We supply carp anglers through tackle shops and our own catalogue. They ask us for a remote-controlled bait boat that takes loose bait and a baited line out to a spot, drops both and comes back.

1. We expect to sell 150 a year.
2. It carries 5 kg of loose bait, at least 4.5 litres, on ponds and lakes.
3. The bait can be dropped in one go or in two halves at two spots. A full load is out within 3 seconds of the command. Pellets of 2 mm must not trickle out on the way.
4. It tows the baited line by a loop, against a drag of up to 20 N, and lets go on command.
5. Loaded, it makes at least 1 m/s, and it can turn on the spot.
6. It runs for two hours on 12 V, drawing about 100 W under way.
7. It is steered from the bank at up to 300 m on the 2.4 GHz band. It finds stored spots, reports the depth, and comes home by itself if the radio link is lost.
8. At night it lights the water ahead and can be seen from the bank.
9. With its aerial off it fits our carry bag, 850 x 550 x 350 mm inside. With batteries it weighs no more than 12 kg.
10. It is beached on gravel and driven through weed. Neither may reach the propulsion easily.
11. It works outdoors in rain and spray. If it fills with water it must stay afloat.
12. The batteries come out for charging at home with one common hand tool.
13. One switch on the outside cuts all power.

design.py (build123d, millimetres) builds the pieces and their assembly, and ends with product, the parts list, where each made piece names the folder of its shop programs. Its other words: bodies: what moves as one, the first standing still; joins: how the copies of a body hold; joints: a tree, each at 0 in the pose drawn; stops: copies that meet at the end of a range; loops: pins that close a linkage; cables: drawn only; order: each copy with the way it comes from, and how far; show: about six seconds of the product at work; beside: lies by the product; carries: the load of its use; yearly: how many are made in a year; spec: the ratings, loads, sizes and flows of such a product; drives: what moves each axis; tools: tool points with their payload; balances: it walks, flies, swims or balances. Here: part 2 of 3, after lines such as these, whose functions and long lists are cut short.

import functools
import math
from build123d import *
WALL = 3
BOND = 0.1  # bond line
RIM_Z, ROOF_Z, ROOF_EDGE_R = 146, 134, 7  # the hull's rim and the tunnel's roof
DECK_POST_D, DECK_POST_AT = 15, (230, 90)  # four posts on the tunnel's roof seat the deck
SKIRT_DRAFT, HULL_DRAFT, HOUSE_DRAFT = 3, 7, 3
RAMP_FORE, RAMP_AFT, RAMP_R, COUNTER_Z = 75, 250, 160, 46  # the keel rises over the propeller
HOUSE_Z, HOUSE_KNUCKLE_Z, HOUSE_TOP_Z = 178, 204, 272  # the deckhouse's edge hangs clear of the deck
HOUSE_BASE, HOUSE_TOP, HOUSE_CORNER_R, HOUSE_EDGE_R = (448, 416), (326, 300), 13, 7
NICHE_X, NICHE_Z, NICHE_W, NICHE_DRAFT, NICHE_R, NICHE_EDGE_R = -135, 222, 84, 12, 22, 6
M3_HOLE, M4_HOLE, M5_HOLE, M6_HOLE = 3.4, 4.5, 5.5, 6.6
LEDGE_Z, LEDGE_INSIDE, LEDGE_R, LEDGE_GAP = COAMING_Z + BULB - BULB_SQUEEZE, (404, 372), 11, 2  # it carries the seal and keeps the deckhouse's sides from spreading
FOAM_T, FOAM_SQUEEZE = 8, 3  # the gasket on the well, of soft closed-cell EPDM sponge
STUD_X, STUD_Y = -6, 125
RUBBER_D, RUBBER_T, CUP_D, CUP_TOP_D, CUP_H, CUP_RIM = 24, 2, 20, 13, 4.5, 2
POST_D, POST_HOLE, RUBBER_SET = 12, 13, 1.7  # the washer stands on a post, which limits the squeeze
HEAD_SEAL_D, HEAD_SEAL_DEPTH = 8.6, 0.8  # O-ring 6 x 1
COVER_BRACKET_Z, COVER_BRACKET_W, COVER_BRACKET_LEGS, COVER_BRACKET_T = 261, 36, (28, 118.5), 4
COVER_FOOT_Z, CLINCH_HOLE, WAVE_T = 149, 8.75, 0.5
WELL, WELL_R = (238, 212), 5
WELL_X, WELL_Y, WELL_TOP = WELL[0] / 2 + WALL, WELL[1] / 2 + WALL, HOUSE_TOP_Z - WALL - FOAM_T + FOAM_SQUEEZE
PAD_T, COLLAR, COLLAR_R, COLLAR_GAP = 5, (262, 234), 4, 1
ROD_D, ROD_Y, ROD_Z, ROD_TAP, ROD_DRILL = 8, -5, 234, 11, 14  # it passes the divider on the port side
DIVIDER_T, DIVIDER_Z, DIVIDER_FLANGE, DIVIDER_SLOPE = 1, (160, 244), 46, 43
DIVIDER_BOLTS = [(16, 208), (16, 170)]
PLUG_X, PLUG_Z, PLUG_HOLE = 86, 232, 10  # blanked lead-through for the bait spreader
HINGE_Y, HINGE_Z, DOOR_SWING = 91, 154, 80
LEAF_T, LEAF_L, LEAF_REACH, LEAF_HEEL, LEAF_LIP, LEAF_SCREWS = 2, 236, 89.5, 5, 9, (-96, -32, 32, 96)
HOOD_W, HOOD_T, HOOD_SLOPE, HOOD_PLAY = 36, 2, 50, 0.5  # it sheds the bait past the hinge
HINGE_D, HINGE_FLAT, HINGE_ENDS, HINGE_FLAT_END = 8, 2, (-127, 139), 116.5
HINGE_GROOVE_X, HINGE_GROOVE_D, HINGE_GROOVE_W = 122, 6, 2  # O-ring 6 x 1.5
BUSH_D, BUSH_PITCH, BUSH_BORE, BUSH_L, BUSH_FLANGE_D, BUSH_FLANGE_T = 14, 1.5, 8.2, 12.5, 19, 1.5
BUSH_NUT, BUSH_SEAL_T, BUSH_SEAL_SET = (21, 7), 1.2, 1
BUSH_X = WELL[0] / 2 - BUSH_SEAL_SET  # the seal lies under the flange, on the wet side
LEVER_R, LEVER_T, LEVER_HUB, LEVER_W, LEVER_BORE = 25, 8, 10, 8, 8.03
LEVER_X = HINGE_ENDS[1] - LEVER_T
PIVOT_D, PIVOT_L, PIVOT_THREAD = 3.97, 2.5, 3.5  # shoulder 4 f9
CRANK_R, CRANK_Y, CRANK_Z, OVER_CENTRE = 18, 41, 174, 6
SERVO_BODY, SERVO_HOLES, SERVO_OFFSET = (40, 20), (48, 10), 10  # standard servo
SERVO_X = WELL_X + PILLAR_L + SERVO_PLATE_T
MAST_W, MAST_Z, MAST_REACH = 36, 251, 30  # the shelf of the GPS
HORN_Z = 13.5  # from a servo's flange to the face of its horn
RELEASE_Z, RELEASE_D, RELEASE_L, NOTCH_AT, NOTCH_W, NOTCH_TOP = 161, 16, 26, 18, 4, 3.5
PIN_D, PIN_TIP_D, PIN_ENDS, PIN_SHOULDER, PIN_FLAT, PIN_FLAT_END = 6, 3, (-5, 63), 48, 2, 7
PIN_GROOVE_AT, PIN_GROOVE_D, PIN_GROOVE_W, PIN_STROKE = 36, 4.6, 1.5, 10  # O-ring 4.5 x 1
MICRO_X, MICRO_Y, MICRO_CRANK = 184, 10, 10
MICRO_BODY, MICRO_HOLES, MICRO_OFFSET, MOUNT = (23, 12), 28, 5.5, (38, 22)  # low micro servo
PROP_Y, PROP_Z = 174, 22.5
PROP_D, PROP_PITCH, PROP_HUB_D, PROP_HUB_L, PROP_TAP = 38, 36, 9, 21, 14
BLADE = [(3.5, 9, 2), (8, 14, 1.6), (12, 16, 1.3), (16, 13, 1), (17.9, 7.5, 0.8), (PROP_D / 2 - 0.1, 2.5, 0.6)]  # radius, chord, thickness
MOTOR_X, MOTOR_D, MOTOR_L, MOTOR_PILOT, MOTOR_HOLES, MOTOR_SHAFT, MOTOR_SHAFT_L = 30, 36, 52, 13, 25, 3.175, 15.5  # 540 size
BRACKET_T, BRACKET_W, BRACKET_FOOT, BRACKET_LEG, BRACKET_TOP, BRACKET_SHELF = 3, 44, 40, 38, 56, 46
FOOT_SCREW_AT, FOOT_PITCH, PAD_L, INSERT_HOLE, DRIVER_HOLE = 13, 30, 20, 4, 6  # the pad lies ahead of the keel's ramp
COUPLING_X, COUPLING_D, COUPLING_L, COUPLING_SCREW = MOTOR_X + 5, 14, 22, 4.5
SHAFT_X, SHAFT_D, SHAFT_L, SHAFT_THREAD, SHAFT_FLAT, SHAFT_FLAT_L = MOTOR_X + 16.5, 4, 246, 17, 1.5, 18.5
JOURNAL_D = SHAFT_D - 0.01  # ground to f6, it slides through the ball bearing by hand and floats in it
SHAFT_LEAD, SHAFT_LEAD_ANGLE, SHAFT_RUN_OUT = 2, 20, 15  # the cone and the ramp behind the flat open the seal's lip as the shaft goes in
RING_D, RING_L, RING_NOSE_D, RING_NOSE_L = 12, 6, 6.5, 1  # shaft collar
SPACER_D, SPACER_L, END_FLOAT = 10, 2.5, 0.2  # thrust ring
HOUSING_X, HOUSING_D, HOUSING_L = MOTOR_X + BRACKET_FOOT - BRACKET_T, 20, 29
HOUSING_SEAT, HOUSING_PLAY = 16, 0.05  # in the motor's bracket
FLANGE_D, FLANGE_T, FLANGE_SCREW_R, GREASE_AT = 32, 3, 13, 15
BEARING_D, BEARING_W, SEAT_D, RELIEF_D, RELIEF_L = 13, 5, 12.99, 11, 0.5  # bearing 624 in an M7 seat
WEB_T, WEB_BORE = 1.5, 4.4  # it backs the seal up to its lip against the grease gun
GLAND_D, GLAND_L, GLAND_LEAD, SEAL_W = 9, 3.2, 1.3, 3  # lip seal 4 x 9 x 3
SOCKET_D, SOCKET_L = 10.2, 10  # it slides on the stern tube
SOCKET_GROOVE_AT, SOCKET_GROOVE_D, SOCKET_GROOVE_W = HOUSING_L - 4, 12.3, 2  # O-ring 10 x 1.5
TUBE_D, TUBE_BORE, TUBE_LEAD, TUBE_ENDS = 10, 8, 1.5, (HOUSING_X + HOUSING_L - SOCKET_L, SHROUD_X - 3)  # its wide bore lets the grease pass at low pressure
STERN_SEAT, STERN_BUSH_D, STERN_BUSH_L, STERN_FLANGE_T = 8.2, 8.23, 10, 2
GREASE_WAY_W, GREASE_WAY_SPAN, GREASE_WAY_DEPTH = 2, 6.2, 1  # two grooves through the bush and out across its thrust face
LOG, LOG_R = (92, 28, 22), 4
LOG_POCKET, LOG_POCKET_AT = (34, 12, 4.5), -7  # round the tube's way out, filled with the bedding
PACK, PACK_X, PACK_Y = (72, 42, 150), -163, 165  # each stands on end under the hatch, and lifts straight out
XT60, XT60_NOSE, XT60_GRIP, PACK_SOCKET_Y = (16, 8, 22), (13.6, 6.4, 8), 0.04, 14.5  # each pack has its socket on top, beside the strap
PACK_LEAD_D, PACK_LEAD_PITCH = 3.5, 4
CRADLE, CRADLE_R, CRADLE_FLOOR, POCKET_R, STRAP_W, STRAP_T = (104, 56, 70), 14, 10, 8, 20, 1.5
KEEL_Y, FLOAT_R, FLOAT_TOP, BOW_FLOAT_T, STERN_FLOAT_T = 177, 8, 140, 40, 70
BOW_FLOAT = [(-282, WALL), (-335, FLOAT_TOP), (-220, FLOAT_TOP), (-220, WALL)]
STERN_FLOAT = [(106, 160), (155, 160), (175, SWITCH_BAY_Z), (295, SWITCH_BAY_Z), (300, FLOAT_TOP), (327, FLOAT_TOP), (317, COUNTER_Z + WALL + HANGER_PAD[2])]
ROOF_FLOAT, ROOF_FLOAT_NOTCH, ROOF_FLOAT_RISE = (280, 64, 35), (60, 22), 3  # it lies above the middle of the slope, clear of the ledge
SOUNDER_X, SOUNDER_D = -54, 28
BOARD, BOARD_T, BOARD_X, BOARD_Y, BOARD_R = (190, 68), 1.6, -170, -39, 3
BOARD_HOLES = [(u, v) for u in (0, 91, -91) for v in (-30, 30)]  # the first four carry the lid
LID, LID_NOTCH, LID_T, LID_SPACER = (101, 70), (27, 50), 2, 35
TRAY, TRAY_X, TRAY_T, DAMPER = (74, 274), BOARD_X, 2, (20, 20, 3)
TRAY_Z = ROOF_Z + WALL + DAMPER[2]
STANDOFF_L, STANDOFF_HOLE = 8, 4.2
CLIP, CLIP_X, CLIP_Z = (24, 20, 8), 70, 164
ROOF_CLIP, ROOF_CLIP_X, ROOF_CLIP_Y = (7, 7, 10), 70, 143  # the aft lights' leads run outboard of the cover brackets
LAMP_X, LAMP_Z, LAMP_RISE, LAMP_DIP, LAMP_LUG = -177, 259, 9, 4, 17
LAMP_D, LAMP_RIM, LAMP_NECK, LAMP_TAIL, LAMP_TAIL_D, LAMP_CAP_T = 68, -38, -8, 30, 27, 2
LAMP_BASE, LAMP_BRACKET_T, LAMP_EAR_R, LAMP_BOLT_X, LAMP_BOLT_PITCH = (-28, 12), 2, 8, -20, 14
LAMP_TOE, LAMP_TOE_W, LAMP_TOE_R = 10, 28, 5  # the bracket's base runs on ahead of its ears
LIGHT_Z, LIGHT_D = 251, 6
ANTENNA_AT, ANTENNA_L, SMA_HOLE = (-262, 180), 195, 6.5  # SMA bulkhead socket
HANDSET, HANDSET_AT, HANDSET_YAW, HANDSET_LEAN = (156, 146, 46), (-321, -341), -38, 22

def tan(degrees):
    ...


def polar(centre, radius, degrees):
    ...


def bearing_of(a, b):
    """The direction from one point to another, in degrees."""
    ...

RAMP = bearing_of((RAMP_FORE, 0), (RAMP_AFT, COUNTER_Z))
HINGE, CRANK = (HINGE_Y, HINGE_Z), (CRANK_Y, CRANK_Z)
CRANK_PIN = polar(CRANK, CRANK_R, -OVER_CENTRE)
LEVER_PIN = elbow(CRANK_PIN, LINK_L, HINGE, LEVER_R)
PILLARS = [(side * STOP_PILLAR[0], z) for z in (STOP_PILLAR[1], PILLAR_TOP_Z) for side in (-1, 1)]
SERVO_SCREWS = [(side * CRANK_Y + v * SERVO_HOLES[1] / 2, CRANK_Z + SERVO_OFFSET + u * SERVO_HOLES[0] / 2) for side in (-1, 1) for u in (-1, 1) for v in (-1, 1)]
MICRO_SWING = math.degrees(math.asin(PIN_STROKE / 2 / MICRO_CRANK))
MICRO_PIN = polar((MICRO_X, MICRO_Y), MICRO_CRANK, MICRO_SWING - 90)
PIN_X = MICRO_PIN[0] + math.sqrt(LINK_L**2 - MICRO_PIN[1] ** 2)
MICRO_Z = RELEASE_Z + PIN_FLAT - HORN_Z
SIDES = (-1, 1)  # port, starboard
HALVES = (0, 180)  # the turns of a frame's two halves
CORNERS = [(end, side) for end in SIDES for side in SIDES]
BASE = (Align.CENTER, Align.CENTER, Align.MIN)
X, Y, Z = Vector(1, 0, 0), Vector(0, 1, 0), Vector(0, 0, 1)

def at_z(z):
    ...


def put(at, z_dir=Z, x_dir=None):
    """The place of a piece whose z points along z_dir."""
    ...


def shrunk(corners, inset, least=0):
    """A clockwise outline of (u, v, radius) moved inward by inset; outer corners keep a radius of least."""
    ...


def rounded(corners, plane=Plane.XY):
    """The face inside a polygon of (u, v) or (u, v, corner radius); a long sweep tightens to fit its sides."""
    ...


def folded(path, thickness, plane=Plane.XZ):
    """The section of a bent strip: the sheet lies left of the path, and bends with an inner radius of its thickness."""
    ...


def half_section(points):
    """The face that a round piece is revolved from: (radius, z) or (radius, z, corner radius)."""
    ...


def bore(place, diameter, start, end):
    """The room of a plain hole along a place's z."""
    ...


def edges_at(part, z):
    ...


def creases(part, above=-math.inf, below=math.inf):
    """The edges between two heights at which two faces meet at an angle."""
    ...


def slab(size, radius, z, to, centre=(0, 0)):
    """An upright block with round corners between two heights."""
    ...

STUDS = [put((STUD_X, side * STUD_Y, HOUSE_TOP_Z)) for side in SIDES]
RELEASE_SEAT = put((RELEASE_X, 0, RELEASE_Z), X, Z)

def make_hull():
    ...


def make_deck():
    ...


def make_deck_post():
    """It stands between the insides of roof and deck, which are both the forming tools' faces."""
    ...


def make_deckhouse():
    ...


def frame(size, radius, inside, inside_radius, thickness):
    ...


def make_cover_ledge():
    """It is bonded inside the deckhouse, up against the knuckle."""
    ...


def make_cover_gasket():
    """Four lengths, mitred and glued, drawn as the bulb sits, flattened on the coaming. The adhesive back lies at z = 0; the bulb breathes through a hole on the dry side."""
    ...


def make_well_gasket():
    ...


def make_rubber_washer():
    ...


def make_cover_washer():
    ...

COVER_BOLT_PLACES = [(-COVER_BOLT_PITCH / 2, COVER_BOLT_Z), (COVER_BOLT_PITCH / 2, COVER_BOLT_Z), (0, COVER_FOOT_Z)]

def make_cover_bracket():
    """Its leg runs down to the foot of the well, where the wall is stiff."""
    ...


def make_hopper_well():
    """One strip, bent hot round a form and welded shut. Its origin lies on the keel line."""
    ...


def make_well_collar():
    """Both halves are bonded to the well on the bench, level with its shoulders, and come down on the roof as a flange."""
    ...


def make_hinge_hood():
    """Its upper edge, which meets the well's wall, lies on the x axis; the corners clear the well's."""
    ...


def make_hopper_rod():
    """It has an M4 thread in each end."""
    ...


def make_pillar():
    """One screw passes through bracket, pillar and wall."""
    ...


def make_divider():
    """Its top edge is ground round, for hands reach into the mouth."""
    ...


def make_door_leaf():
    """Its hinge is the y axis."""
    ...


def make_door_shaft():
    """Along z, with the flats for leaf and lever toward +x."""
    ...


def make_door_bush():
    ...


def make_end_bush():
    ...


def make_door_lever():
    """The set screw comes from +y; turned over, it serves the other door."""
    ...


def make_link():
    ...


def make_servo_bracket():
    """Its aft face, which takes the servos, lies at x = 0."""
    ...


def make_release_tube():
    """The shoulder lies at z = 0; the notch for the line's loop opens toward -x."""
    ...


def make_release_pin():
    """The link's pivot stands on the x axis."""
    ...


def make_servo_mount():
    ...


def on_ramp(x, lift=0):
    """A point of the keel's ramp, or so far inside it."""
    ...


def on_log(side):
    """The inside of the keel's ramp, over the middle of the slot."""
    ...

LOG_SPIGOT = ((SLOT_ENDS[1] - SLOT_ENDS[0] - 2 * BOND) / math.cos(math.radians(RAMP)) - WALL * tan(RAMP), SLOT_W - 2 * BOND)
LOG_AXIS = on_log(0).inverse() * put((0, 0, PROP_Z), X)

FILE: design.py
def make_shaft_log():
    """A solid block that carries the stern tube; its spigot fills the slot in the keel, and places it."""
    with BuildPart() as log:
        add(slab(LOG, LOG_R, 0, LOG[2]))
        with BuildSketch():
            SlotOverall(*LOG_SPIGOT)
        extrude(amount=-WALL)
        with BuildSketch(at_z(LOG_POCKET[2])):
            with Locations((LOG_POCKET_AT, 0)):
                SlotOverall(*LOG_POCKET[:2])
        extrude(amount=-LOG_POCKET[2] - WALL, mode=Mode.SUBTRACT)
        add(bore(LOG_AXIS, TUBE_D + BOND, *TUBE_ENDS), mode=Mode.SUBTRACT)
    return log.part


TUBE_L = TUBE_ENDS[1] - TUBE_ENDS[0]


def make_stern_tube():
    """From z = 0: the lead-in for the housing's seal, and at the far end the seat of the stern bush."""
    r, hole, seat, floor = TUBE_D / 2, TUBE_BORE / 2, STERN_SEAT / 2, TUBE_L - STERN_BUSH_L - 0.5
    with BuildPart() as tube:
        revolve(half_section([(hole, 0), (r - 0.5, 0), (r, TUBE_LEAD), (r, TUBE_L), (seat + 0.3, TUBE_L), (seat, TUBE_L - 0.3), (seat, floor), (hole, floor)]), Axis.Z)
    return tube.part


RING_BORE = SHAFT_D + 0.03


def make_stern_bush():
    """The plain bearing at the wet end. Air and spent grease leave the tube through its grooves, at under 2 bar. Its flange stands on z = 0."""
    r, hole = STERN_BUSH_D / 2, RING_BORE / 2
    with BuildPart() as bush:
        revolve(half_section([(hole, -STERN_BUSH_L), (r - 0.5, -STERN_BUSH_L), (r, 0.5 - STERN_BUSH_L), (r, 0), (TUBE_D / 2, 0), (TUBE_D / 2, STERN_FLANGE_T), (hole, STERN_FLANGE_T)]), Axis.Z)
        with BuildSketch(at_z(STERN_FLANGE_T)):
            Rectangle(GREASE_WAY_W, GREASE_WAY_SPAN)
        extrude(amount=-STERN_FLANGE_T - STERN_BUSH_L, mode=Mode.SUBTRACT)
        with BuildSketch(at_z(STERN_FLANGE_T)):
            Rectangle(GREASE_WAY_W, 2 * TUBE_D)
        extrude(amount=-GREASE_WAY_DEPTH, mode=Mode.SUBTRACT)
    return bush.part


FLANGE_SCREWS = [polar((0, 0), FLANGE_SCREW_R, side * 45) for side in SIDES]
SEAL_AT = BEARING_W + RELIEF_L + WEB_T


def make_bearing_housing():
    """From z = 0: ball bearing, web, lip seal, grease chamber with its port toward +x, and the socket for the stern tube with its O-ring."""
    r, spigot, flange, back = HOUSING_D / 2, (HOUSING_SEAT - HOUSING_PLAY) / 2, FLANGE_D / 2, BRACKET_T + FLANGE_T
    seat, relief, web, gland, socket, mouth = SEAT_D / 2, RELIEF_D / 2, WEB_BORE / 2, GLAND_D / 2, SOCKET_D / 2, SEAL_AT + GLAND_L
    with BuildPart() as housing:
        revolve(half_section([(seat + 0.3, 0), (spigot - 0.4, 0), (spigot, 0.4), (spigot, BRACKET_T), (flange, BRACKET_T), (flange, back), (r, back), (r, HOUSING_L - 0.4), (r - 0.4, HOUSING_L),
                              (socket + 0.6, HOUSING_L), (socket, HOUSING_L - 1), (socket, mouth + GLAND_LEAD), (gland, mouth), (gland, SEAL_AT), (web, SEAL_AT),
                              (web, SEAL_AT - WEB_T), (relief, SEAL_AT - WEB_T), (relief, BEARING_W), (seat, BEARING_W), (seat, 0.3)]), Axis.Z)
        with Locations((0, 0, SOCKET_GROOVE_AT)):
            Cylinder(SOCKET_GROOVE_D / 2, SOCKET_GROOVE_W, mode=Mode.SUBTRACT)
        with Locations([(*at, back) for at in FLANGE_SCREWS]):
            Hole(M3_HOLE / 2, FLANGE_T)
        add(bore(put((0, 0, GREASE_AT), X), 5, 0, HOUSING_D), mode=Mode.SUBTRACT)
    return housing.part


def make_propeller_shaft():
    """The flat for coupling and collar looks toward +x, and its edges are polished round; the far end is M4."""
    r, thread, plain = JOURNAL_D / 2, SHAFT_D / 2, SHAFT_L - SHAFT_THREAD
    with BuildPart() as shaft:
        revolve(half_section([(0, 0), (r - SHAFT_LEAD * tan(SHAFT_LEAD_ANGLE), 0), (r, SHAFT_LEAD), (r, plain), (thread, plain),
                              (thread, SHAFT_L - 0.5), (thread - 0.5, SHAFT_L), (0, SHAFT_L)]), Axis.Z)
        flat = [(SHAFT_FLAT, 0), (SHAFT_FLAT, SHAFT_FLAT_L), (SHAFT_FLAT + r, SHAFT_FLAT_L + r / tan(SHAFT_RUN_OUT)), (SHAFT_FLAT + r, 0)]
        extrude(rounded(flat, Plane.XZ), amount=r, both=True, mode=Mode.SUBTRACT)
    return shaft.part


def make_shaft_collar():
    """Going astern, its nose bears on the ball bearing's inner ring."""
    r, hole, nose = RING_D / 2, RING_BORE / 2, RING_NOSE_D / 2
    with BuildPart() as collar:
        revolve(half_section([(hole, 0), (r, 0), (r, RING_L - 0.3), (r - 0.3, RING_L), (nose, RING_L), (nose, RING_L + RING_NOSE_L), (hole, RING_L + RING_NOSE_L)]), Axis.Z)
        add(bore(put((0, 0, RING_L / 2), X), 3, 0, RING_D), mode=Mode.SUBTRACT)
    return collar.part


def make_thrust_ring():
    """Going ahead, it passes the propeller's thrust from the locknut to the stern bush."""
    with BuildPart() as ring:
        Cylinder(SPACER_D / 2, SPACER_L, align=BASE)
        Hole(SHAFT_D / 2 + 0.05)
    return ring.part


FOOT_Z = WALL + PAD_T
MOTOR_BRACKET_PATH = [(BRACKET_FOOT - BRACKET_T, BRACKET_LEG), (BRACKET_FOOT - BRACKET_T, FOOT_Z + BRACKET_T), (BRACKET_T, FOOT_Z + BRACKET_T), (BRACKET_T, BRACKET_TOP), (-BRACKET_SHELF, BRACKET_TOP)]
PILOT_SEAT = MOTOR_PILOT + 0.03


def make_motor_bracket():
    """The motor's face lies at x = 0, and the aft leg holds the bearing housing in line with it; the shelf carries and cools the speed controller."""
    with BuildPart() as bracket:
        extrude(folded(MOTOR_BRACKET_PATH, BRACKET_T), amount=BRACKET_W / 2, both=True)
        fillet(bracket.edges().filter_by(Axis.Z).group_by(Axis.X)[0] + edges_at(bracket.part, BRACKET_LEG).filter_by(Axis.X), 3)
        with BuildSketch(Plane.YZ):
            with Locations((0, PROP_Z)):
                Circle(PILOT_SEAT / 2)
                with GridLocations(MOTOR_HOLES, 0, 2, 1):
                    Circle(M3_HOLE / 2)
        extrude(amount=BRACKET_T, mode=Mode.SUBTRACT)
        with BuildSketch(Plane.YZ.offset(BRACKET_FOOT)):
            with Locations((0, PROP_Z)):
                Circle(HOUSING_SEAT / 2)
                with GridLocations(MOTOR_HOLES, 0, 2, 1):
                    Circle(DRIVER_HOLE / 2)
                with Locations([(y, up) for up, y in FLANGE_SCREWS]):
                    Circle(1.5)
        extrude(amount=-BRACKET_T, mode=Mode.SUBTRACT)
        with Locations([(FOOT_SCREW_AT, side * FOOT_PITCH / 2, FOOT_Z + BRACKET_T) for side in SIDES]):
            Hole(M3_HOLE / 2, BRACKET_T)
    return bracket.part


def make_motor_pad():
    """It is screwed under the bracket first, and bonded to the floor where the stern tube puts it."""
    with BuildPart() as pad:
        with BuildSketch():
            RectangleRounded(PAD_L, BRACKET_W, 3)
            with GridLocations(0, FOOT_PITCH, 1, 2):
                Circle(INSERT_HOLE / 2, mode=Mode.SUBTRACT)
        extrude(amount=PAD_T)
    return pad.part


# Supply, buoyancy and electronics

def make_battery_cradle():
    with BuildPart() as cradle:
        add(slab(CRADLE, CRADLE_R, 0, CRADLE[2]))
        add(slab(PACK, POCKET_R, CRADLE_FLOOR, CRADLE[2]), mode=Mode.SUBTRACT)
        Box(CRADLE[0], STRAP_W + 2, STRAP_T + 0.5, align=BASE, mode=Mode.SUBTRACT)
    return cradle.part


def float_block(outline, thickness):
    """Drawn lying flat, on z = 0."""
    with BuildPart() as block:
        extrude(rounded([(x, z, FLOAT_R) for x, z in outline]), amount=thickness, dir=Z)
    return block.part


def make_bow_float():
    return float_block(BOW_FLOAT, BOW_FLOAT_T)


def make_stern_float():
    """It lies on the shaft log and on the hanger pad."""
    fore, low, log_top = STERN_FLOAT[0][0], STERN_FLOAT[-1][1], WALL + LOG[2]
    knee = RAMP_FORE + (low - on_ramp(RAMP_FORE, log_top)[1]) / tan(RAMP)
    return float_block([on_ramp(fore, log_top), *STERN_FLOAT, (knee, low)], STERN_FLOAT_T)


def make_roof_float():
    """The notch passes the cover bracket."""
    (length, width, thickness), (gap, depth) = ROOF_FLOAT, ROOF_FLOAT_NOTCH
    half = [(gap / 2, width / 2 - depth), (gap / 2, width / 2), (length / 2, width / 2), (length / 2, -width / 2)]
    return float_block(half + [(-u, v) for u, v in half[::-1]], thickness)


STANDOFFS = [(BOARD_X - v, BOARD_Y + u) for u, v in BOARD_HOLES]


def make_tray():
    with BuildPart() as tray:
        with BuildSketch():
            RectangleRounded(*TRAY, 6)
            with Locations([(x - TRAY_X, y) for x, y in STANDOFFS]):
                Circle(STANDOFF_HOLE / 2, mode=Mode.SUBTRACT)
        extrude(amount=TRAY_T)
    return tray.part


def make_distribution_board():
    with BuildPart() as board:
        with BuildSketch():
            RectangleRounded(*BOARD, BOARD_R)
            with Locations(BOARD_HOLES):
                Circle(1.6, mode=Mode.SUBTRACT)
        extrude(amount=BOARD_T)
    return board.part


def make_board_lid():
    """It keeps drips from the lamp's niche off the converters. All fuses and the heavy plugs stand clear of it, and pull straight up."""
    middle = sum(u for u, v in BOARD_HOLES[:4]) / 4
    with BuildPart() as lid:
        with BuildSketch():
            with Locations((middle, 0)):
                RectangleRounded(*LID, 4)
            with Locations((middle - LID[0] / 2, 0)):
                RectangleRounded(2 * LID_NOTCH[0], LID_NOTCH[1], 4, mode=Mode.SUBTRACT)
            with Locations(BOARD_HOLES[:4]):
                Circle(M3_HOLE / 2, mode=Mode.SUBTRACT)
        extrude(amount=LID_T)
    return lid.part


EAR_Y, LAMP_DROP = LAMP_LUG + LAMP_BRACKET_T, NICHE_Z - LAMP_Z
LAMP_BRACKET_PATH = [(-EAR_Y, LAMP_EAR_R + 1), (-EAR_Y, LAMP_DROP), (EAR_Y, LAMP_DROP), (EAR_Y, LAMP_EAR_R + 1)]


def make_lamp_bracket():
    """The lamp tilts about the y axis."""
    fore, aft = LAMP_BASE
    knee = LAMP_DROP + 4 * LAMP_BRACKET_T
    with BuildPart() as bracket:
        extrude(folded(LAMP_BRACKET_PATH, LAMP_BRACKET_T, Plane.YZ), amount=40, both=True)
        ear = [(fore, LAMP_DROP), (aft, LAMP_DROP), (aft, knee), (LAMP_EAR_R - 1, LAMP_EAR_R, LAMP_EAR_R - 1), (2 - LAMP_EAR_R, LAMP_EAR_R, LAMP_EAR_R - 1), (-LAMP_EAR_R - 2, -12, 20), (fore, knee)]
        extrude(rounded(ear, Plane.XZ), amount=EAR_Y, both=True, mode=Mode.INTERSECT)
        with BuildSketch(at_z(LAMP_DROP)):
            with Locations((fore, 0)):
                RectangleRounded(2 * LAMP_TOE, LAMP_TOE_W, LAMP_TOE_R)
        extrude(amount=LAMP_BRACKET_T)
        with Locations(put((0, 0, 0), Y)):
            Hole(M5_HOLE / 2)
        with Locations([(LAMP_BOLT_X, side * LAMP_BOLT_PITCH / 2, LAMP_DROP) for side in SIDES]):
            Hole(M4_HOLE / 2)
    return bracket.part


# Bought units, drawn by their outsides

def turned(points):
    with BuildPart(mode=Mode.PRIVATE) as body:
        revolve(half_section(points), Axis.Z)
    return body.part


def tapped(diameter, pitch, start, end, male=False):
    return {"male": male, "d": diameter, "pitch": pitch, "from": list(start), "to": list(end)}


MOTOR_TAPS = [(0, side * MOTOR_HOLES / 2) for side in SIDES]


def make_motor():
    r, bushing = MOTOR_D / 2, MOTOR_SHAFT / 2 + 0.03
    with BuildPart() as motor:
        add(turned([(bushing, 2), (MOTOR_PILOT / 2, 2), (MOTOR_PILOT / 2, 0), (r, 0, 1), (r, -MOTOR_L, 2), (0, -MOTOR_L), (0, -45), (9, -45), (9, -7), (bushing, -7)]))
        for z in range(-42, -8, 5):  # cooling grooves
            add(turned([(r - 1, z), (r + 1, z), (r + 1, z + 2), (r - 1, z + 2)]), mode=Mode.SUBTRACT)
        with Locations(MOTOR_TAPS):
            Hole(1.5, 6)
    return motor.part


MOTOR_FLAT = MOTOR_SHAFT / 2 - 0.4


def make_motor_rotor():
    r = MOTOR_SHAFT / 2
    with BuildPart() as rotor:
        add(turned([(0, MOTOR_SHAFT_L), (r, MOTOR_SHAFT_L), (r, -8), (8.5, -8), (8.5, -44), (0, -44)]))
        with Locations((MOTOR_FLAT, 0, 4)):
            Box(2, 4, MOTOR_SHAFT_L, align=(Align.MIN, Align.CENTER, Align.MIN), mode=Mode.SUBTRACT)
    return rotor.part


COUPLING_TAPS = (COUPLING_SCREW, COUPLING_L - COUPLING_SCREW)


def make_coupling():
    r, half, small, large = COUPLING_D / 2, COUPLING_L / 2, MOTOR_SHAFT / 2 + 0.01, SHAFT_D / 2 + 0.01
    with BuildPart() as coupling:
        add(turned([(small, 0), (r, 0, 0.4), (r, half - 3), (r - 0.5, half - 3), (r - 0.5, half + 3), (r, half + 3), (r, COUPLING_L, 0.4), (large, COUPLING_L), (large, half), (small, half)]))
        add([bore(put((0, 0, z), X), 3, 0, r + 1) for z in COUPLING_TAPS], mode=Mode.SUBTRACT)
    return coupling.part


def make_shaft_seal():
    """Its lip looks toward +z, where grease and water are, and is drawn into the shaft."""
    r, lip = GLAND_D / 2 + 0.1, SHAFT_D / 2 - 0.15
    return turned([(lip + 0.6, 0), (r, 0), (r, SEAL_W - 0.4), (r - 0.4, SEAL_W), (r - 1, SEAL_W), (r - 1, 1.2), (lip + 1.4, 1.2), (lip + 1.4, SEAL_W - 0.5), (lip + 0.5, SEAL_W - 0.5), (lip, SEAL_W - 1.2)])


NIPPLE_THREAD = 4.5


def make_grease_nipple():
    with BuildPart() as nipple:
        add(turned([(0, -NIPPLE_THREAD), (2.1, -NIPPLE_THREAD), (2.5, 0.4 - NIPPLE_THREAD), (2.5, 6), (3.25, 7.5, 1), (2.2, 10), (0, 10)]))
        with BuildSketch():
            RegularPolygon(3.5, 6, major_radius=False)
        extrude(amount=3)
    return nipple.part


def make_starboard_propeller():
    """Three blades of one pitch, right-handed."""
    r, middle = PROP_HUB_D / 2, PROP_HUB_L / 2 - 1.5
    with BuildPart(mode=Mode.PRIVATE) as blade:
        for radius, chord, thickness in BLADE:
            with BuildSketch(Plane(origin=(radius, 0, middle), x_dir=(0, 2 * math.pi * max(radius, r), PROP_PITCH), z_dir=X)):
                RectangleRounded(chord, thickness, 0.4 * thickness)
        loft()
    with BuildPart(mode=Mode.PRIVATE) as propeller:
        add(turned([(0, 0), (r, 0), (r, PROP_HUB_L - 6, 6), (1, PROP_HUB_L, 0.8), (0, PROP_HUB_L)]))
        with PolarLocations(0, 3):
            add(blade.part)
        add(bore(Location(), SHAFT_D, 0, PROP_TAP), mode=Mode.SUBTRACT)
    return propeller.part


def make_port_propeller():
    with BuildPart() as propeller:
        add(make_starboard_propeller().mirror(Plane.XZ))
    return propeller.part


def make_door_servo():
    """The output is the z axis, the upper face of the flange z = 0."""
    with BuildPart() as servo:
        add(slab(SERVO_BODY, 1.5, -29, 7.5, (SERVO_OFFSET, 0)))
        add(slab((SERVO_HOLES[0] + 7, SERVO_BODY[1] - 1), 1.5, -2.5, 0, (SERVO_OFFSET, 0)))
        Cylinder(6.5, 9.5, align=BASE)
        add(bore(Location(), 6, 1, 10), mode=Mode.SUBTRACT)
        with Locations((SERVO_OFFSET, 0)):
            with GridLocations(*SERVO_HOLES, 2, 2):
                Hole(M3_HOLE / 2)
    return servo.part


def horn(reach, hub, spline):
    """A servo's output shaft with its arm, which is tapped M3."""
    with BuildPart() as arm:
        with BuildSketch(at_z(HORN_Z - PIVOT_THREAD)):
            Circle(hub / 2)
            SlotCenterPoint((reach / 2, 0), (reach, 0), 8)
            with Locations((reach, 0)):
                Circle(1.5, mode=Mode.SUBTRACT)
        extrude(amount=PIVOT_THREAD)
        add(bore(Location(), spline - 0.06, 1, HORN_Z))
    return arm.part


def make_door_crank():
    return horn(CRANK_R, 12, 6)


def make_release_servo():
    """The output is the z axis, the underside of the flange z = 0."""
    with BuildPart() as servo:
        add(slab(MICRO_BODY, 1, -11.5, 5.5, (MICRO_OFFSET, 0)))
        add(slab((MICRO_HOLES + 4.5, MICRO_BODY[1]), 1, 0, 2, (MICRO_OFFSET, 0)))
        Cylinder(5.7, 9.5, align=BASE)
        add(bore(Location(), 5, 1, 10), mode=Mode.SUBTRACT)
        with Locations([(MICRO_OFFSET + end * MICRO_HOLES / 2, 0) for end in SIDES]):
            Hole(1.2)
    return servo.part


def make_release_crank():
    return horn(MICRO_CRANK, 9, 5)


def keyed(size):
    """The body of an XT60 connector: two cut corners give its polarity."""
    with BuildPart(mode=Mode.PRIVATE) as body:
        Box(*size, align=BASE)
        chamfer(body.edges().filter_by(Axis.Z).group_by(Axis.X)[0], 2)
    return body.part


PACK_SOCKET = Pos(0, PACK_SOCKET_Y, PACK[2])


def make_pack():
    with BuildPart() as pack:
        add(slab(PACK, POCKET_R, 0, PACK[2]))
        fillet(edges_at(pack.part, PACK[2]), 3)
        add(PACK_SOCKET * keyed(XT60_NOSE))
    return pack.part


def make_pack_plug():
    with BuildPart() as plug:
        add(keyed(XT60))
        add(keyed(Vector(XT60_NOSE) - Y * XT60_GRIP), mode=Mode.SUBTRACT)
        with Locations([(0, side * XT60[1] / 2, z) for side in SIDES for z in (12, 15, 18)]):  # grip
            Box(XT60[0], 1, 1.5, mode=Mode.SUBTRACT)
        with Locations([(end * PACK_LEAD_PITCH / 2, 0) for end in SIDES]):  # plus and minus
            Hole(PACK_LEAD_D / 2)
    return plug.part


def make_strap():
    top, shoulder, under = CRADLE_FLOOR + PACK[2], CRADLE[2], STRAP_T + 0.5
    loop = [(-CRADLE[0] / 2, under, 0.5), (-CRADLE[0] / 2, shoulder, 2), (-PACK[0] / 2, top, 2), (PACK[0] / 2, top, 2), (CRADLE[0] / 2, shoulder, 2), (CRADLE[0] / 2, under, 0.5)]
    with BuildPart() as strap:
        extrude(rounded(shrunk(loop, -STRAP_T), Plane.XZ), amount=STRAP_W / 2, both=True)
        extrude(rounded(loop, Plane.XZ), amount=STRAP_W / 2, both=True, mode=Mode.SUBTRACT)
    return strap.part


def case(size, sockets=0):
    """An electronics case with a row of keyed sockets in its lid."""
    with BuildPart() as box:
        add(slab(size, 3, 0, size[2]))
        fillet(edges_at(box.part, size[2]), 1.5)
        if sockets:
            with Locations((0, 0, size[2])):
                with GridLocations(size[0] / sockets * 0.9, 0, sockets, 1):
                    Box(5, 12, 6, mode=Mode.SUBTRACT)
    return box.part


ESC, AUTOPILOT, RECEIVER, SONAR, REPEATER, GPS = (40, 32, 20), (54, 39, 17), (50, 36, 12), (80, 40, 24), (70, 32, 16), (24, 32, 10)


def make_speed_controller():
    with BuildPart() as controller:
        add(case(ESC))
        with Locations((0, 0, ESC[2])):
            with GridLocations(0, 4, 1, 6):
                Box(ESC[0], 2, 12, mode=Mode.SUBTRACT)
    return controller.part


def cable_clip(size, radius):
    return frame(size[:2], radius, (size[0] - 3, size[1] - 3), radius / 2, size[2])


SPACER_STUD = 6


def make_lid_spacer():
    with BuildPart() as spacer:
        with BuildSketch():
            RegularPolygon(2.75, 6, major_radius=False)
        extrude(amount=LID_SPACER)
        add(bore(Location(), 3, -SPACER_STUD, 0))
        add(bore(Location(), 3, LID_SPACER - 8, LID_SPACER), mode=Mode.SUBTRACT)
    return spacer.part


def make_transducer():
    r = SOUNDER_D / 2
    return turned([(0, 0), (r, 0), (r, WALL), (r + 4, WALL), (r + 4, WALL + 3), (r, WALL + 3), (r, 20, 3), (4, 20), (3, 26), (0, 26)])


LAMP_AXIS = put((0, 0, LAMP_RISE), X)


def make_spotlight():
    """It tilts about the y axis and shines toward -x."""
    r, tail = LAMP_D / 2 - 1, LAMP_TAIL_D / 2
    with BuildPart() as lamp:
        add(LAMP_AXIS * turned([(r - 2, LAMP_RIM), (r, LAMP_RIM), (r - 0.5, LAMP_RIM + 12, 26), (tail, LAMP_NECK, 4), (tail, LAMP_TAIL - LAMP_CAP_T),
                                (0, LAMP_TAIL - LAMP_CAP_T), (0, LAMP_RIM + 16), (9, LAMP_RIM + 16)]))
        add(bore(put((0, 0, 0), Y), 14, -LAMP_LUG, LAMP_LUG))
        add([bore(put((0, 0, 0), Y * side), 5, LAMP_LUG - 9, LAMP_LUG) for side in SIDES], mode=Mode.SUBTRACT)
    return lamp.part


def make_spotlight_cap():
    """The bright plate that closes the tail, with the heads of its two screws."""
    r, seat = LAMP_TAIL_D / 2 + 0.7, LAMP_TAIL - LAMP_CAP_T
    with BuildPart() as cap:
        add(turned([(0, seat), (r, seat), (r, LAMP_TAIL, 1.4), (0, LAMP_TAIL)]))
        with Locations([(side * (r - 4), 0, LAMP_TAIL) for side in SIDES]):
            add(tapping_screw(2.2, 1))
    return cap.part


def make_spotlight_reflector():
    r = LAMP_D / 2 - 3
    return turned([(r, LAMP_RIM), (9, LAMP_RIM + 16), (0, LAMP_RIM + 16), (0, LAMP_RIM + 7), (4, LAMP_RIM + 7, 3), (4, LAMP_RIM + 14), (9, LAMP_RIM + 14), (r - 1.5, LAMP_RIM)])


def make_spotlight_lens():
    """Its face lies back inside a thick rim."""
    r = LAMP_D / 2
    return turned([(r, LAMP_RIM), (r, LAMP_RIM - 10, 2), (r - 5, LAMP_RIM - 10, 1.5), (r - 6, LAMP_RIM - 6), (10, LAMP_RIM - 8, 60), (0, LAMP_RIM - 8),
                   (0, LAMP_RIM - 6), (10, LAMP_RIM - 6), (r - 4, LAMP_RIM - 3.5), (r - 4, LAMP_RIM)])


def make_position_light():
    r = LIGHT_D / 2
    return turned([(0, -9), (r, -9), (r, 0), (r + 1, 0), (r + 1, 1.5), (2, 3), (1.5, 3), (1.5, 5, 1.4), (0, 5)])


SMA_D, SMA_L, SMA_NUT = 6.35, 9, 2  # 1/4-36 UNS


def make_antenna_socket():
    with BuildPart() as socket:
        add(turned([(0, -WALL - 12), (2, -WALL - 12), (2, -WALL), (SMA_D / 2, -WALL), (SMA_D / 2, SMA_L), (0, SMA_L)]))
        with BuildSketch(at_z(-WALL)):
            RegularPolygon(4.75, 6, major_radius=False)
        extrude(amount=-2.5)
    return socket.part

def make_antenna():
    """Seams part the nut, the swivel, the knuckle and the whip."""
    seams = [point for z in (11, 24, 40) for point in ((6.5, z - 0.5), (6, z), (6.5, z + 0.5))]
    return turned([(SMA_D / 2, 0), (6, 0, 0.5), *seams, (6.5, 105, 60), (3.8, 150, 100), (3.3, ANTENNA_L - 5, 2.5), (0, ANTENNA_L - 5), (0, 5), (SMA_D / 2, 5)])


SWITCH_BUSH = 6


def make_main_switch():
    with BuildPart() as switch:
        add(slab((28, 16), 2, -WALL - 18, -WALL))
        add(bore(Location(), 12, -WALL, SWITCH_BUSH))
        with Locations([(end * 9, 0, -WALL - 18) for end in SIDES]):  # blade terminals
            Box(0.8, 6.3, 16)
    return switch.part


def make_switch_boot():
    """A rubber cap over the toggle, with the panel nut moulded in."""
    with BuildPart() as boot:
        add(turned([(6, 0), (10.5, 0), (10.5, 3, 1), (8.5, 4), (8.5, 7.5, 1), (5, 10), (0, 10), (0, SWITCH_BUSH + 0.5), (6, SWITCH_BUSH + 0.5)]))
        add(Pos(0, 0, 8) * Rot(0, 12, 0) * turned([(0, 0), (3.6, 0), (4.2, 19, 3), (0, 19)]))
    return boot.part


def make_power_lamp():
    return turned([(0, -14), (4, -14), (4, 0), (6, 0), (6, 2), (5, 2), (5, 7, 4.4), (0, 7)])


def grommet(hole, way):
    """A rubber grommet for a wall between z = -WALL and 0; way: the bore for its lead."""
    r = hole / 2 + 0.15  # squeezed in its hole
    return turned([(way / 2, -WALL - 2), (r - 0.6, -WALL - 2), (r + 0.45, -WALL), (r, -WALL), (r, 0), (r + 2, 0), (r + 2, 2, 1.2), (way / 2, 2)])


HANDSET_FACE, STICKS, BUTTONS = HANDSET[2] / 2, [(side * 42, 93) for side in SIDES], [(u, 35) for u in (-24, 0, 24)]
AERIAL_X, AERIAL_TOP, ARM_PIVOT, LANYARD_AT = 42, HANDSET[1] + 15, HANDSET[1] - 11, (0, 76)


def on_toggle(side):
    return put((side * (HANDSET[0] / 2 - 12), HANDSET[1] - 18, 0), Vector(side, 1, 0), Z)


def make_handset():
    """Drawn lying on its back; the two antennas are folded."""
    width, height, _ = HANDSET
    half = [(width / 2, 0, 36), (width / 2, height - 12, 34), (0, height + 3, 260)]
    with BuildPart() as handset:
        extrude(rounded(half + [(-u, v, r) for u, v, r in half[1::-1]]), amount=HANDSET_FACE, both=True)
        fillet(creases(handset.part), 11)
        with BuildSketch(at_z(HANDSET_FACE)):  # dished panels for sticks and buttons
            with Locations((0, STICKS[0][1])):
                SlotOverall(width - 22, 54)
            with Locations(BUTTONS[1]):
                RectangleRounded(72, 25, 11)
        extrude(amount=-1.5, taper=25, mode=Mode.SUBTRACT)
        fillet(creases(handset.part, above=HANDSET_FACE - 0.1), 1.5)
        with Locations([(*at, HANDSET_FACE - 1.5) for at in STICKS]):  # ribbed boots
            add(turned([(0, 0), (22, 0), (22, 4, 1.6), (18, 4, 1.6), (18, 2), (16, 2), (16, 6.5, 1.6), (12, 6.5, 1.6), (12, 4.5), (10, 4.5), (10, 9, 1.6), (6, 9, 1), (6, 7), (4.5, 7), (4, 12), (0, 12)]))
        # The hump on its back, on which it stands leaning
        v, w = polar((11, 11 - HANDSET_FACE), 38, HANDSET_LEAN - 90)
        with BuildPart(mode=Mode.PRIVATE) as hump:
            with Locations((0, v - 11, w - 11)):
                Box(100, 60, 11 - w, align=(Align.CENTER, Align.MIN, Align.MIN))
            fillet(hump.edges(), 11)
        add(hump.part)
        # Ball arm for a phone holder
        add(slab((10, 30), 2, HANDSET_FACE - 8, HANDSET_FACE + 7, (0, height - 19)))
        add(slab((14, 12), 1, HANDSET_FACE - 8, HANDSET_FACE + 6, (0, ARM_PIVOT)))
        with Locations((0, height - 10, HANDSET_FACE + 7)):  # grooves between its ribs
            with GridLocations(4, 0, 2, 1):
                Box(1.6, 24, 3, mode=Mode.SUBTRACT)
        add(bore(put((0, height - 30, HANDSET_FACE + 4), -Y), 5, 0, 18))
        with Locations((0, height - 50, HANDSET_FACE + 6)):
            Sphere(8)
        for side, z in zip(SIDES, (-13, 7)):
            add(on_toggle(side) * turned([(4, 0.5), (6, 0.5), (7.5, 6), (4, 6)]), mode=Mode.SUBTRACT)  # the toggle's nut sits in a recess
            add(bore(on_toggle(side), 8, 0, 5))
            # Collar, swivel and knuckle of an antenna
            knee = AERIAL_TOP - side * 2
            add(put((side * AERIAL_X, 0, z), Y) * turned([(0, height - 22), (7.5, height - 22), (7.5, height + 3, 1), (4.5, height + 3), (4.5, height + 4), (5.5, height + 4), (5.5, knee + 2), (0, knee + 2)]))
            add(put((side * AERIAL_X, knee, z), X * -side) * turned([(0, -8), (6, -8, 1), (6, 9.5), (5.5, 10), (6, 10.5), (6, 34), (4.5, 40), (4, 124, 2), (0, 124)]))
    return handset.part


def make_handset_handle():
    with BuildPart() as handle:
        with BuildLine():
            FilletPolyline((-34, 0), (-34, 52), (34, 52), (34, 0), radius=6)
        with BuildSketch(Plane.XZ):
            with Locations((-34, 0)):
                Circle(1.5)
        sweep()
        with Locations((-34, 4, 1), (34, 4, 1)):
            Box(6, 8, 6)
    return handle.part


def make_handset_eye():
    """For the lanyard."""
    with BuildPart() as eye:
        add(turned([(0, 0), (4.5, 0), (4.5, 1.5, 0.6), (0, 1.5)]))
        with Locations(put((0, 0, 4), X)):
            Torus(3, 0.9)
    return eye.part


# Standard parts

def screw(head, diameter, length, key, depth, point=0.12):
    """The head's outline from its rim to the axis, on a shank that points to -z."""
    r = diameter / 2
    with BuildPart() as body:
        add(turned([(0, -length), (r - point * diameter, -length), (r, (2 if point > 0.2 else 1) * point * diameter - length), (r, 0), *head]))
        with BuildSketch(at_z(head[-1][1])):
            if key:
                RegularPolygon(key / 2, 6, major_radius=False)
            else:
                Rectangle(diameter, diameter / 4)
                Rectangle(diameter / 4, diameter)
        extrude(amount=-depth, mode=Mode.SUBTRACT)
    return body.part


def cap_screw(diameter, length):
    r = {5: 4.25, 6: 5}[diameter]
    return screw([(r, 0), (r, 0.9 * diameter), (0.9 * r, diameter), (0, diameter)], diameter, length, diameter - 1, 0.55 * diameter)


def button_screw(diameter, length):
    r, high = 0.95 * diameter, 0.55 * diameter
    return screw([(r, 0), (r, 0.15 * high), (0.65 * r, 0.85 * high, 0.4 * diameter), (0.4 * r, high), (0, high)], diameter, length, 0.5 + diameter / 2, 0.6 * high)


def tapping_screw(diameter, length):
    r, high = 0.95 * diameter, 0.83 * diameter
    return screw([(r, 0), (r, high, 0.5 * high), (0, high)], diameter, length, 0, 0.5 * high, 0.4)


def countersunk_screw(diameter, length):
    """The head's top lies at z = 0."""
    r, head = diameter / 2, 1.12 * diameter
    with BuildPart() as body:
        add(set_screw(diameter, length))
        add(turned([(r, 0), (head, 0), (r, r - head)]))
    return body.part


def set_screw(diameter, length):
    return screw([(0, 0)], diameter, length, diameter / 2, 0.39 * length)


def make_pivot():
    """A shoulder screw; its shoulder seats at z = 0."""
    return screw([(PIVOT_D / 2, 0), (PIVOT_D / 2, PIVOT_L), (3.5, PIVOT_L), (3.5, PIVOT_L + 3, 0.4), (0, PIVOT_L + 3)], 3, PIVOT_THREAD, 2, 1.8)


def nut(diameter, across, height, collar=0):
    with BuildPart() as body:
        with BuildSketch():
            RegularPolygon(across / 2, 6, major_radius=False)
        extrude(amount=height)
        corner, bevel = across * 0.578, across * 0.06
        add(turned([(0, 0), (across / 2, 0), (corner, bevel), (corner, height - bevel), (across / 2, height), (0, height)]), mode=Mode.INTERSECT)
        if collar:
            add(turned([(0, height), (0.47 * across, height), (0.4 * across, height + collar), (0, height + collar)]))
        Hole(diameter / 2)
    return body.part


def dome_nut():
    """M4."""
    with BuildPart() as body:
        add(nut(4, 7, NUT_H))
        add(turned([(2, NUT_H), (3.3, NUT_H), (3.3, 8, 3.2), (0, 8), (0, 4.8), (2, 4.8)]))
    return body.part


def sleeve(inside, outside, start, end):
    return turned([(inside / 2, start), (outside / 2, start), (outside / 2, end), (inside / 2, end)])


def o_ring(inside, cord):
    with BuildPart() as ring:
        Torus((inside + cord) / 2, cord / 2)
    return ring.part


# Where the pieces stand

def on_drive(x, side, way=X, z=PROP_Z):
    """On a propeller's axis; the piece's +x looks up."""
    return put((x, side * PROP_Y, z), way, Z)


def on_hinge(x, side, way=X):
    return put((x, side * HINGE_Y, HINGE_Z), way, Z)


def across(x, point, side, way=X, angle=90):
    """In the plane of the door linkage, mirrored for port; the piece's +x points at the angle."""
    return put((x, side * point[0], point[1]), way, Vector(0, side * math.cos(math.radians(angle)), math.sin(math.radians(angle))))


SLOPE = [Vector(0, HOUSE_BASE[1] / 2 - (HOUSE_KNUCKLE_Z - HOUSE_Z) * tan(HOUSE_DRAFT), HOUSE_KNUCKLE_Z), Vector(0, HOUSE_TOP[1] / 2, HOUSE_TOP_Z)]


def on_slope(side):
    """On the inside of the deckhouse's sloping side; the piece's +y runs up the slope."""
    low, high = (Vector(0, side * p.Y, p.Z) for p in SLOPE)
    return put((low + high) / 2 + X * STUD_X, (X * side).cross(high - low), X * side) * Pos(0, ROOF_FLOAT_RISE, WALL)


def on_hood(side):
    """The hood's underside runs from the well's wall down over the flanges of the bushes."""
    y, z = polar(HINGE, BUSH_FLANGE_D / 2 + BOND, 90 + HOOD_SLOPE)
    wall = WELL[1] / 2 - BOND
    return Rot(0, 0, 90 - 90 * side) * Location((0, wall, z + (wall - y) * tan(HOOD_SLOPE)), (HOOD_SLOPE, 0, 0))


HOUSINGS = [on_drive(HOUSING_X, side) for side in SIDES]
THRUST_X = TUBE_ENDS[1] + STERN_FLANGE_T + END_FLOAT
RING_X, NUT_X, NUT_H = HOUSING_X - RING_L - RING_NOSE_L, THRUST_X + SPACER_L, 3.2
SET_SCREWS = [(COUPLING_X + COUPLING_TAPS[0], MOTOR_FLAT), (COUPLING_X + COUPLING_TAPS[1], SHAFT_FLAT), (RING_X + RING_L / 2, SHAFT_FLAT)]
FOOT_SCREWS = [(MOTOR_X + FOOT_SCREW_AT, side * PROP_Y + v * FOOT_PITCH / 2) for side, v in CORNERS]
HORN_X = SERVO_X - HORN_Z
COVER_BRACKETS = [put((STUD_X, side * WELL_Y, COVER_BRACKET_Z), Z, Y * side) for side in SIDES]
# The screws through the well's walls are driven from outside, into dome nuts; each place lies under its nut
COVER_BOLTS = [put((STUD_X + u, side * WELL[1] / 2, z), Y * -side) for side in SIDES for u, z in COVER_BOLT_PLACES]
DIVIDER_SCREWS = [put((end * (WELL[0] / 2 - DIVIDER_T), *at), X * -end) for end in SIDES for at in DIVIDER_BOLTS]
PILLAR_SCREWS = [put((WELL[0] / 2, *at), -X) for at in PILLARS]
ROD_SCREWS = [put((end * WELL_X, ROD_Y, ROD_Z), X * end) for end in SIDES]
PACKS = [Location((PACK_X, side * PACK_Y, WALL + CRADLE_FLOOR), (0, 0, 90 + 90 * side)) for side in SIDES]  # their sockets inboard
MICRO = put((MICRO_X, MICRO_Y, MICRO_Z), Z, -X)
LINK_Z = RELEASE_Z + PIN_FLAT
TRAY_TOP, BOARD_Z = TRAY_Z + TRAY_T, TRAY_Z + STANDOFF_L
LID_Z = BOARD_Z + BOARD_T + LID_SPACER
ROOF_LEAD_Z = HOUSE_TOP_Z - WALL - ROOF_CLIP[0] / 2
AUTOPILOT_AT, RECEIVER_AT, SONAR_X, SONAR_Z = (TRAY_X, 78), (TRAY_X, 118), -68, 198
GPS_X, ESC_X = SERVO_X - MAST_REACH + GPS[0] / 2, MOTOR_X - BRACKET_SHELF / 2
LAMP = Location((LAMP_X, 0, LAMP_Z), (0, -LAMP_DIP, 0))
HANDSET_PLACE = Pos(*HANDSET_AT) * Rot(0, 0, HANDSET_YAW) * Pos(0, 0, 11) * Rot(90 - HANDSET_LEAN, 0, 0) * Pos(0, -11, HANDSET_FACE - 11)
FLIP = Rot(180, 0, 0)

# The board's sockets, in its own plane
SOCKETS = {"port pack": (-77, -21), "starboard pack": (-57, -21), "main switch": (-40, 22), "port power": (-39, -20), "starboard power": (-23, -20),
           "sonar": (9, 14), "repeater": (18, 14), "power lamp": (13, 27), "lights": (9, 6), "autopilot": (52, 26),
           **{name: (u, 7.5) for name, u in (("port signal", 33), ("port servo", 41), ("starboard servo", 70), ("starboard signal", 78), ("release servo", 88))}}


def socket(name, z):
    """A lead rises out of a socket of the board to a height."""
    u, v = SOCKETS[name]
    return [(BOARD_X - v, BOARD_Y + u, BOARD_Z + BOARD_T + 1), (BOARD_X - v, BOARD_Y + u, z)]


def plug(at, size, offset, z):
    """A lead rises out of a socket in a case's lid to a height."""
    x, y = at[0] + offset[0], at[1] + offset[1]
    return [(x, y, TRAY_TOP + size[2] - 3), (x, y, z)]


def wall_plug(side, size, offset, y):
    """A lead leaves a case on the well's side wall, out to a distance from the centre line."""
    return [(SONAR_X + offset, side * (WELL_Y + size[2] - 3), SONAR_Z), (SONAR_X + offset, side * y, SONAR_Z)]


def lead(diameter, finish, *points, last="frame"):
    """A cable along straight runs, with bends of three and a half diameters' radius."""
    run = [Vector(*p) for p in points]
    ways = [(b - a).normalized() for a, b in zip(run, run[1:])]
    stations = [(run[0], ways[0])]
    for corner, a, b in zip(run[1:], ways, ways[1:]):
        leg = max(3.5 * diameter * tan(a.get_angle(b) / 2), diameter)
        stations += [(corner - a * leg, a), (corner + b * leg, b)]
    through = [["frame", [round(v, 2) for v in p], [round(v, 3) for v in way]] for p, way in stations + [(run[-1], ways[-1])]]
    through[-1][0] = last
    return {"d": diameter, "finish": finish, "through": through}


def cores(diameter, finishes, pitch, *points):
    """Single wires that run side by side."""
    return [lead(diameter, finish, *(Vector(*p) + Vector(*pitch) * (k - (len(finishes) - 1) / 2) for p in points)) for k, finish in enumerate(finishes)]


def clipped(side, column, row, end):
    """A run through both clips on one side of the well."""
    y, z = side * (WELL_Y + 2 + 4.5 * column), CLIP_Z + 5.5 * row
    return [(-CLIP_X - 30, y, z), (end, y, z)]


def copies(name, *numbers):
    return [f"{name}-{n}" for n in numbers]


def each(name, count):
    return copies(name, *range(1, count + 1))


if __name__ == "__main__":
    m3, m4, grub, pivot, lock_nut = button_screw(3, 6), button_screw(4, 12), set_screw(3, 4), make_pivot(), nut(4, 7, NUT_H, 1.8)
    dome, housing, bearing_outer, bearing_inner = dome_nut(), make_bearing_housing(), sleeve(7.4, BEARING_D, 0, BEARING_W), sleeve(SHAFT_D, 6.9, 0, BEARING_W)
    link, motor_bracket = make_link(), make_motor_bracket()
    assembly = Compound(children=[
        Location() * make_hull(),  # Hull-1
        Location() * make_deck(),  # Deck-1
        *[Pos(end * DECK_POST_AT[0], side * DECK_POST_AT[1], ROOF_Z + WALL) * make_deck_post() for end, side in CORNERS],  # Deck post
        Location() * make_deckhouse(),  # Deckhouse-1
        *[Location((0, 0, LEDGE_Z), (0, 0, turn)) * make_cover_ledge() for turn in HALVES],  # Cover ledge
        Pos(0, 0, LEDGE_Z) * make_cover_gasket(),  # Cover gasket-1
        Pos(0, 0, HOUSE_TOP_Z - WALL - FOAM_T) * make_well_gasket(),  # Well gasket-1
        *[p * make_rubber_washer() for p in STUDS],  # Rubber washer
        *[p * Pos(0, 0, RUBBER_SET) * make_cover_washer() for p in STUDS],  # Cover washer
        *[p * Pos(0, 0, RUBBER_SET + CUP_H) * cap_screw(6, 25) for p in STUDS],  # Cover screw
        *[p * Pos(0, 0, RUBBER_SET + CUP_H - HEAD_SEAL_DEPTH / 2) * o_ring(6, 1) for p in STUDS],  # Screw seal
        *[p * make_cover_bracket() for p in COVER_BRACKETS],  # Cover bracket
        *[put((STUD_X, side * STUD_Y, COVER_BRACKET_Z - COVER_BRACKET_T), -Z) * turned([(3, -0.9), (4.35, -0.9), (4.35, 0), (5.5, 0), (5.5, 4), (3, 4)]) for side in SIDES],  # Clinch nut
        *[p * Pos(0, 0, -WALL - COVER_BRACKET_T) * FLIP * button_screw(4, 10) for p in COVER_BOLTS],  # Bracket screw
        *[p * dome for p in COVER_BOLTS],  # Bracket nut
        # Hopper and doors
        Location() * make_hopper_well(),  # Hopper well-1
        *[Location((0, 0, ROOF_Z + WALL), (0, 0, turn)) * make_well_collar() for turn in HALVES],  # Well collar
        *[on_hood(side) * make_hinge_hood() for side in SIDES],  # Hinge hood
        put((PLUG_X, -WELL[1] / 2, PLUG_Z), Y) * grommet(PLUG_HOLE, 0),  # Blind grommet-1
        put((-WELL[0] / 2, ROD_Y, ROD_Z), X) * make_hopper_rod(),  # Hopper rod-1
        *[p * Pos(0, 0, WAVE_T) * m4 for p in ROD_SCREWS],  # Rod screw
        Location() * make_divider(),  # Divider-1
        *[p * Pos(0, 0, -WALL - DIVIDER_T) * FLIP * button_screw(4, 8) for p in DIVIDER_SCREWS],  # Divider screw
        *[p * dome for p in DIVIDER_SCREWS],  # Divider nut
        *[on_hinge(BUSH_X, side) * make_door_bush() for side in SIDES],  # Door bush
        *[on_hinge(-BUSH_X, side, -X) * make_end_bush() for side in SIDES],  # End bush
        *[on_hinge(end * BUSH_X, side, X * end) * sleeve(BUSH_D - 0.4, BUSH_FLANGE_D, 0, BUSH_SEAL_T) for end, side in CORNERS],  # Bush seal
        *[put((end * WELL_X, side * HINGE_Y, HINGE_Z), X * end) * nut(BUSH_D, *BUSH_NUT) for end, side in CORNERS],  # Bush nut
        *[on_hinge(0, side) * make_door_shaft() for side in SIDES],  # Door shaft
        *[on_hinge(HINGE_GROOVE_X, side) * o_ring(6, 1.5) for side in SIDES],  # Door seal
        *[put((0, side * HINGE_Y, HINGE_Z), Z, Y * -side) * make_door_leaf() for side in SIDES],  # Door leaf
        *[Pos(x, side * HINGE_Y, HINGE_Z + HINGE_FLAT + LEAF_T) * m3 for side in SIDES for x in LEAF_SCREWS],  # Leaf screw
        *[across(LEVER_X + LEVER_T / 2, HINGE, side, X * side, 0) * make_door_lever() for side in SIDES],  # Door lever
        *[Pos(LEVER_X + LEVER_T / 2, side * HINGE_Y, HINGE_Z + HINGE_FLAT + 6) * set_screw(4, 6) for side in SIDES],  # Lever screw
        *[put((WELL_X, *at), X) * make_pillar() for at in PILLARS],  # Pillar
        *[p * dome for p in PILLAR_SCREWS],  # Pillar nut
        *[p * sleeve(4.3, 9, 0, WAVE_T) for p in ROD_SCREWS],  # Spring washer
        Pos(SERVO_X, 0, 0) * make_servo_bracket(),  # Servo bracket-1
        *[put((SERVO_X, *at), X) * button_screw(4, 40) for at in PILLARS],  # Plate screw
        *[across(SERVO_X, CRANK, side, -X) * make_door_servo() for side in SIDES],  # Door servo
        *[across(SERVO_X, CRANK, side, -X, -OVER_CENTRE) * make_door_crank() for side in SIDES],  # Door crank
        *[put((SERVO_X + 2.5, *at), X) * m3 for at in SERVO_SCREWS],  # Servo screw
        *[across(HORN_X - PIVOT_L / 2, CRANK_PIN, side, X, bearing_of(CRANK_PIN, LEVER_PIN)) * link for side in SIDES],  # Link
        *[across(HORN_X, CRANK_PIN, side, -X) * pivot for side in SIDES],  # Crank pivot
        *[across(HINGE_ENDS[1], LEVER_PIN, side) * pivot for side in SIDES],  # Lever pivot
        # Line release
        RELEASE_SEAT * make_release_tube(),  # Release tube-1
        put((PIN_X, 0, RELEASE_Z), X, Z) * make_release_pin(),  # Release pin-1
        put((PIN_X + PIN_GROOVE_AT, 0, RELEASE_Z), X) * o_ring(4.5, 1),  # Pin seal-1
        Pos(MICRO_X - MICRO_OFFSET, MICRO_Y, ROOF_Z + WALL) * make_servo_mount(),  # Servo mount-1
        MICRO * make_release_servo(),  # Release servo-1
        Location((MICRO_X, MICRO_Y, MICRO_Z), (0, 0, MICRO_SWING - 90)) * make_release_crank(),  # Release crank-1
        *[MICRO * Pos(MICRO_OFFSET + end * MICRO_HOLES / 2, 0, 2) * tapping_screw(2.2, 6.5) for end in SIDES],  # Mount screw
        Location((*MICRO_PIN, LINK_Z + PIVOT_L / 2), (0, 0, bearing_of(MICRO_PIN, (PIN_X, 0)))) * link,  # Link-3
        Pos(*MICRO_PIN, LINK_Z) * pivot,  # Crank pivot-3
        Pos(PIN_X, 0, LINK_Z) * pivot,  # Pin pivot-1
        # Drives
        *[on_log(side) * make_shaft_log() for side in SIDES],  # Shaft log
        *[on_drive(TUBE_ENDS[0], side) * make_stern_tube() for side in SIDES],  # Stern tube
        *[on_drive(TUBE_ENDS[1], side) * make_stern_bush() for side in SIDES],  # Stern bush
        *[p * Pos(0, 0, SOCKET_GROOVE_AT) * o_ring(10, 1.5) for p in HOUSINGS],  # Tube seal
        *[p * housing for p in HOUSINGS],  # Bearing housing
        *[p * Pos(*at, BRACKET_T + FLANGE_T) * m3 for p in HOUSINGS for at in FLANGE_SCREWS],  # Housing screw
        *[p * bearing_outer for p in HOUSINGS],  # Bearing outer ring
        *[p * bearing_inner for p in HOUSINGS],  # Bearing inner ring
        *[p * Pos(0, 0, SEAL_AT) * make_shaft_seal() for p in HOUSINGS],  # Shaft seal
        *[p * put((HOUSING_D / 2, 0, GREASE_AT), X) * make_grease_nipple() for p in HOUSINGS],  # Grease nipple
        *[on_drive(SHAFT_X, side) * make_propeller_shaft() for side in SIDES],  # Propeller shaft
        *[on_drive(RING_X, side) * make_shaft_collar() for side in SIDES],  # Shaft collar
        *[on_drive(THRUST_X, side) * make_thrust_ring() for side in SIDES],  # Thrust ring
        *[on_drive(NUT_X, side) * nut(SHAFT_D, 7, NUT_H) for side in SIDES],  # Propeller locknut
        on_drive(NUT_X + NUT_H, -1) * make_port_propeller(),  # Port propeller-1
        on_drive(NUT_X + NUT_H, 1) * make_starboard_propeller(),  # Starboard propeller-1
        *[on_drive(COUPLING_X, side) * make_coupling() for side in SIDES],  # Coupling
        *[Pos(x, side * PROP_Y, PROP_Z + flat + 4) * grub for side in SIDES for x, flat in SET_SCREWS],  # Set screw
        *[on_drive(MOTOR_X, side) * make_motor() for side in SIDES],  # Motor
        *[on_drive(MOTOR_X, side) * make_motor_rotor() for side in SIDES],  # Motor rotor
        *[Pos(MOTOR_X, side * PROP_Y, 0) * motor_bracket for side in SIDES],  # Motor bracket
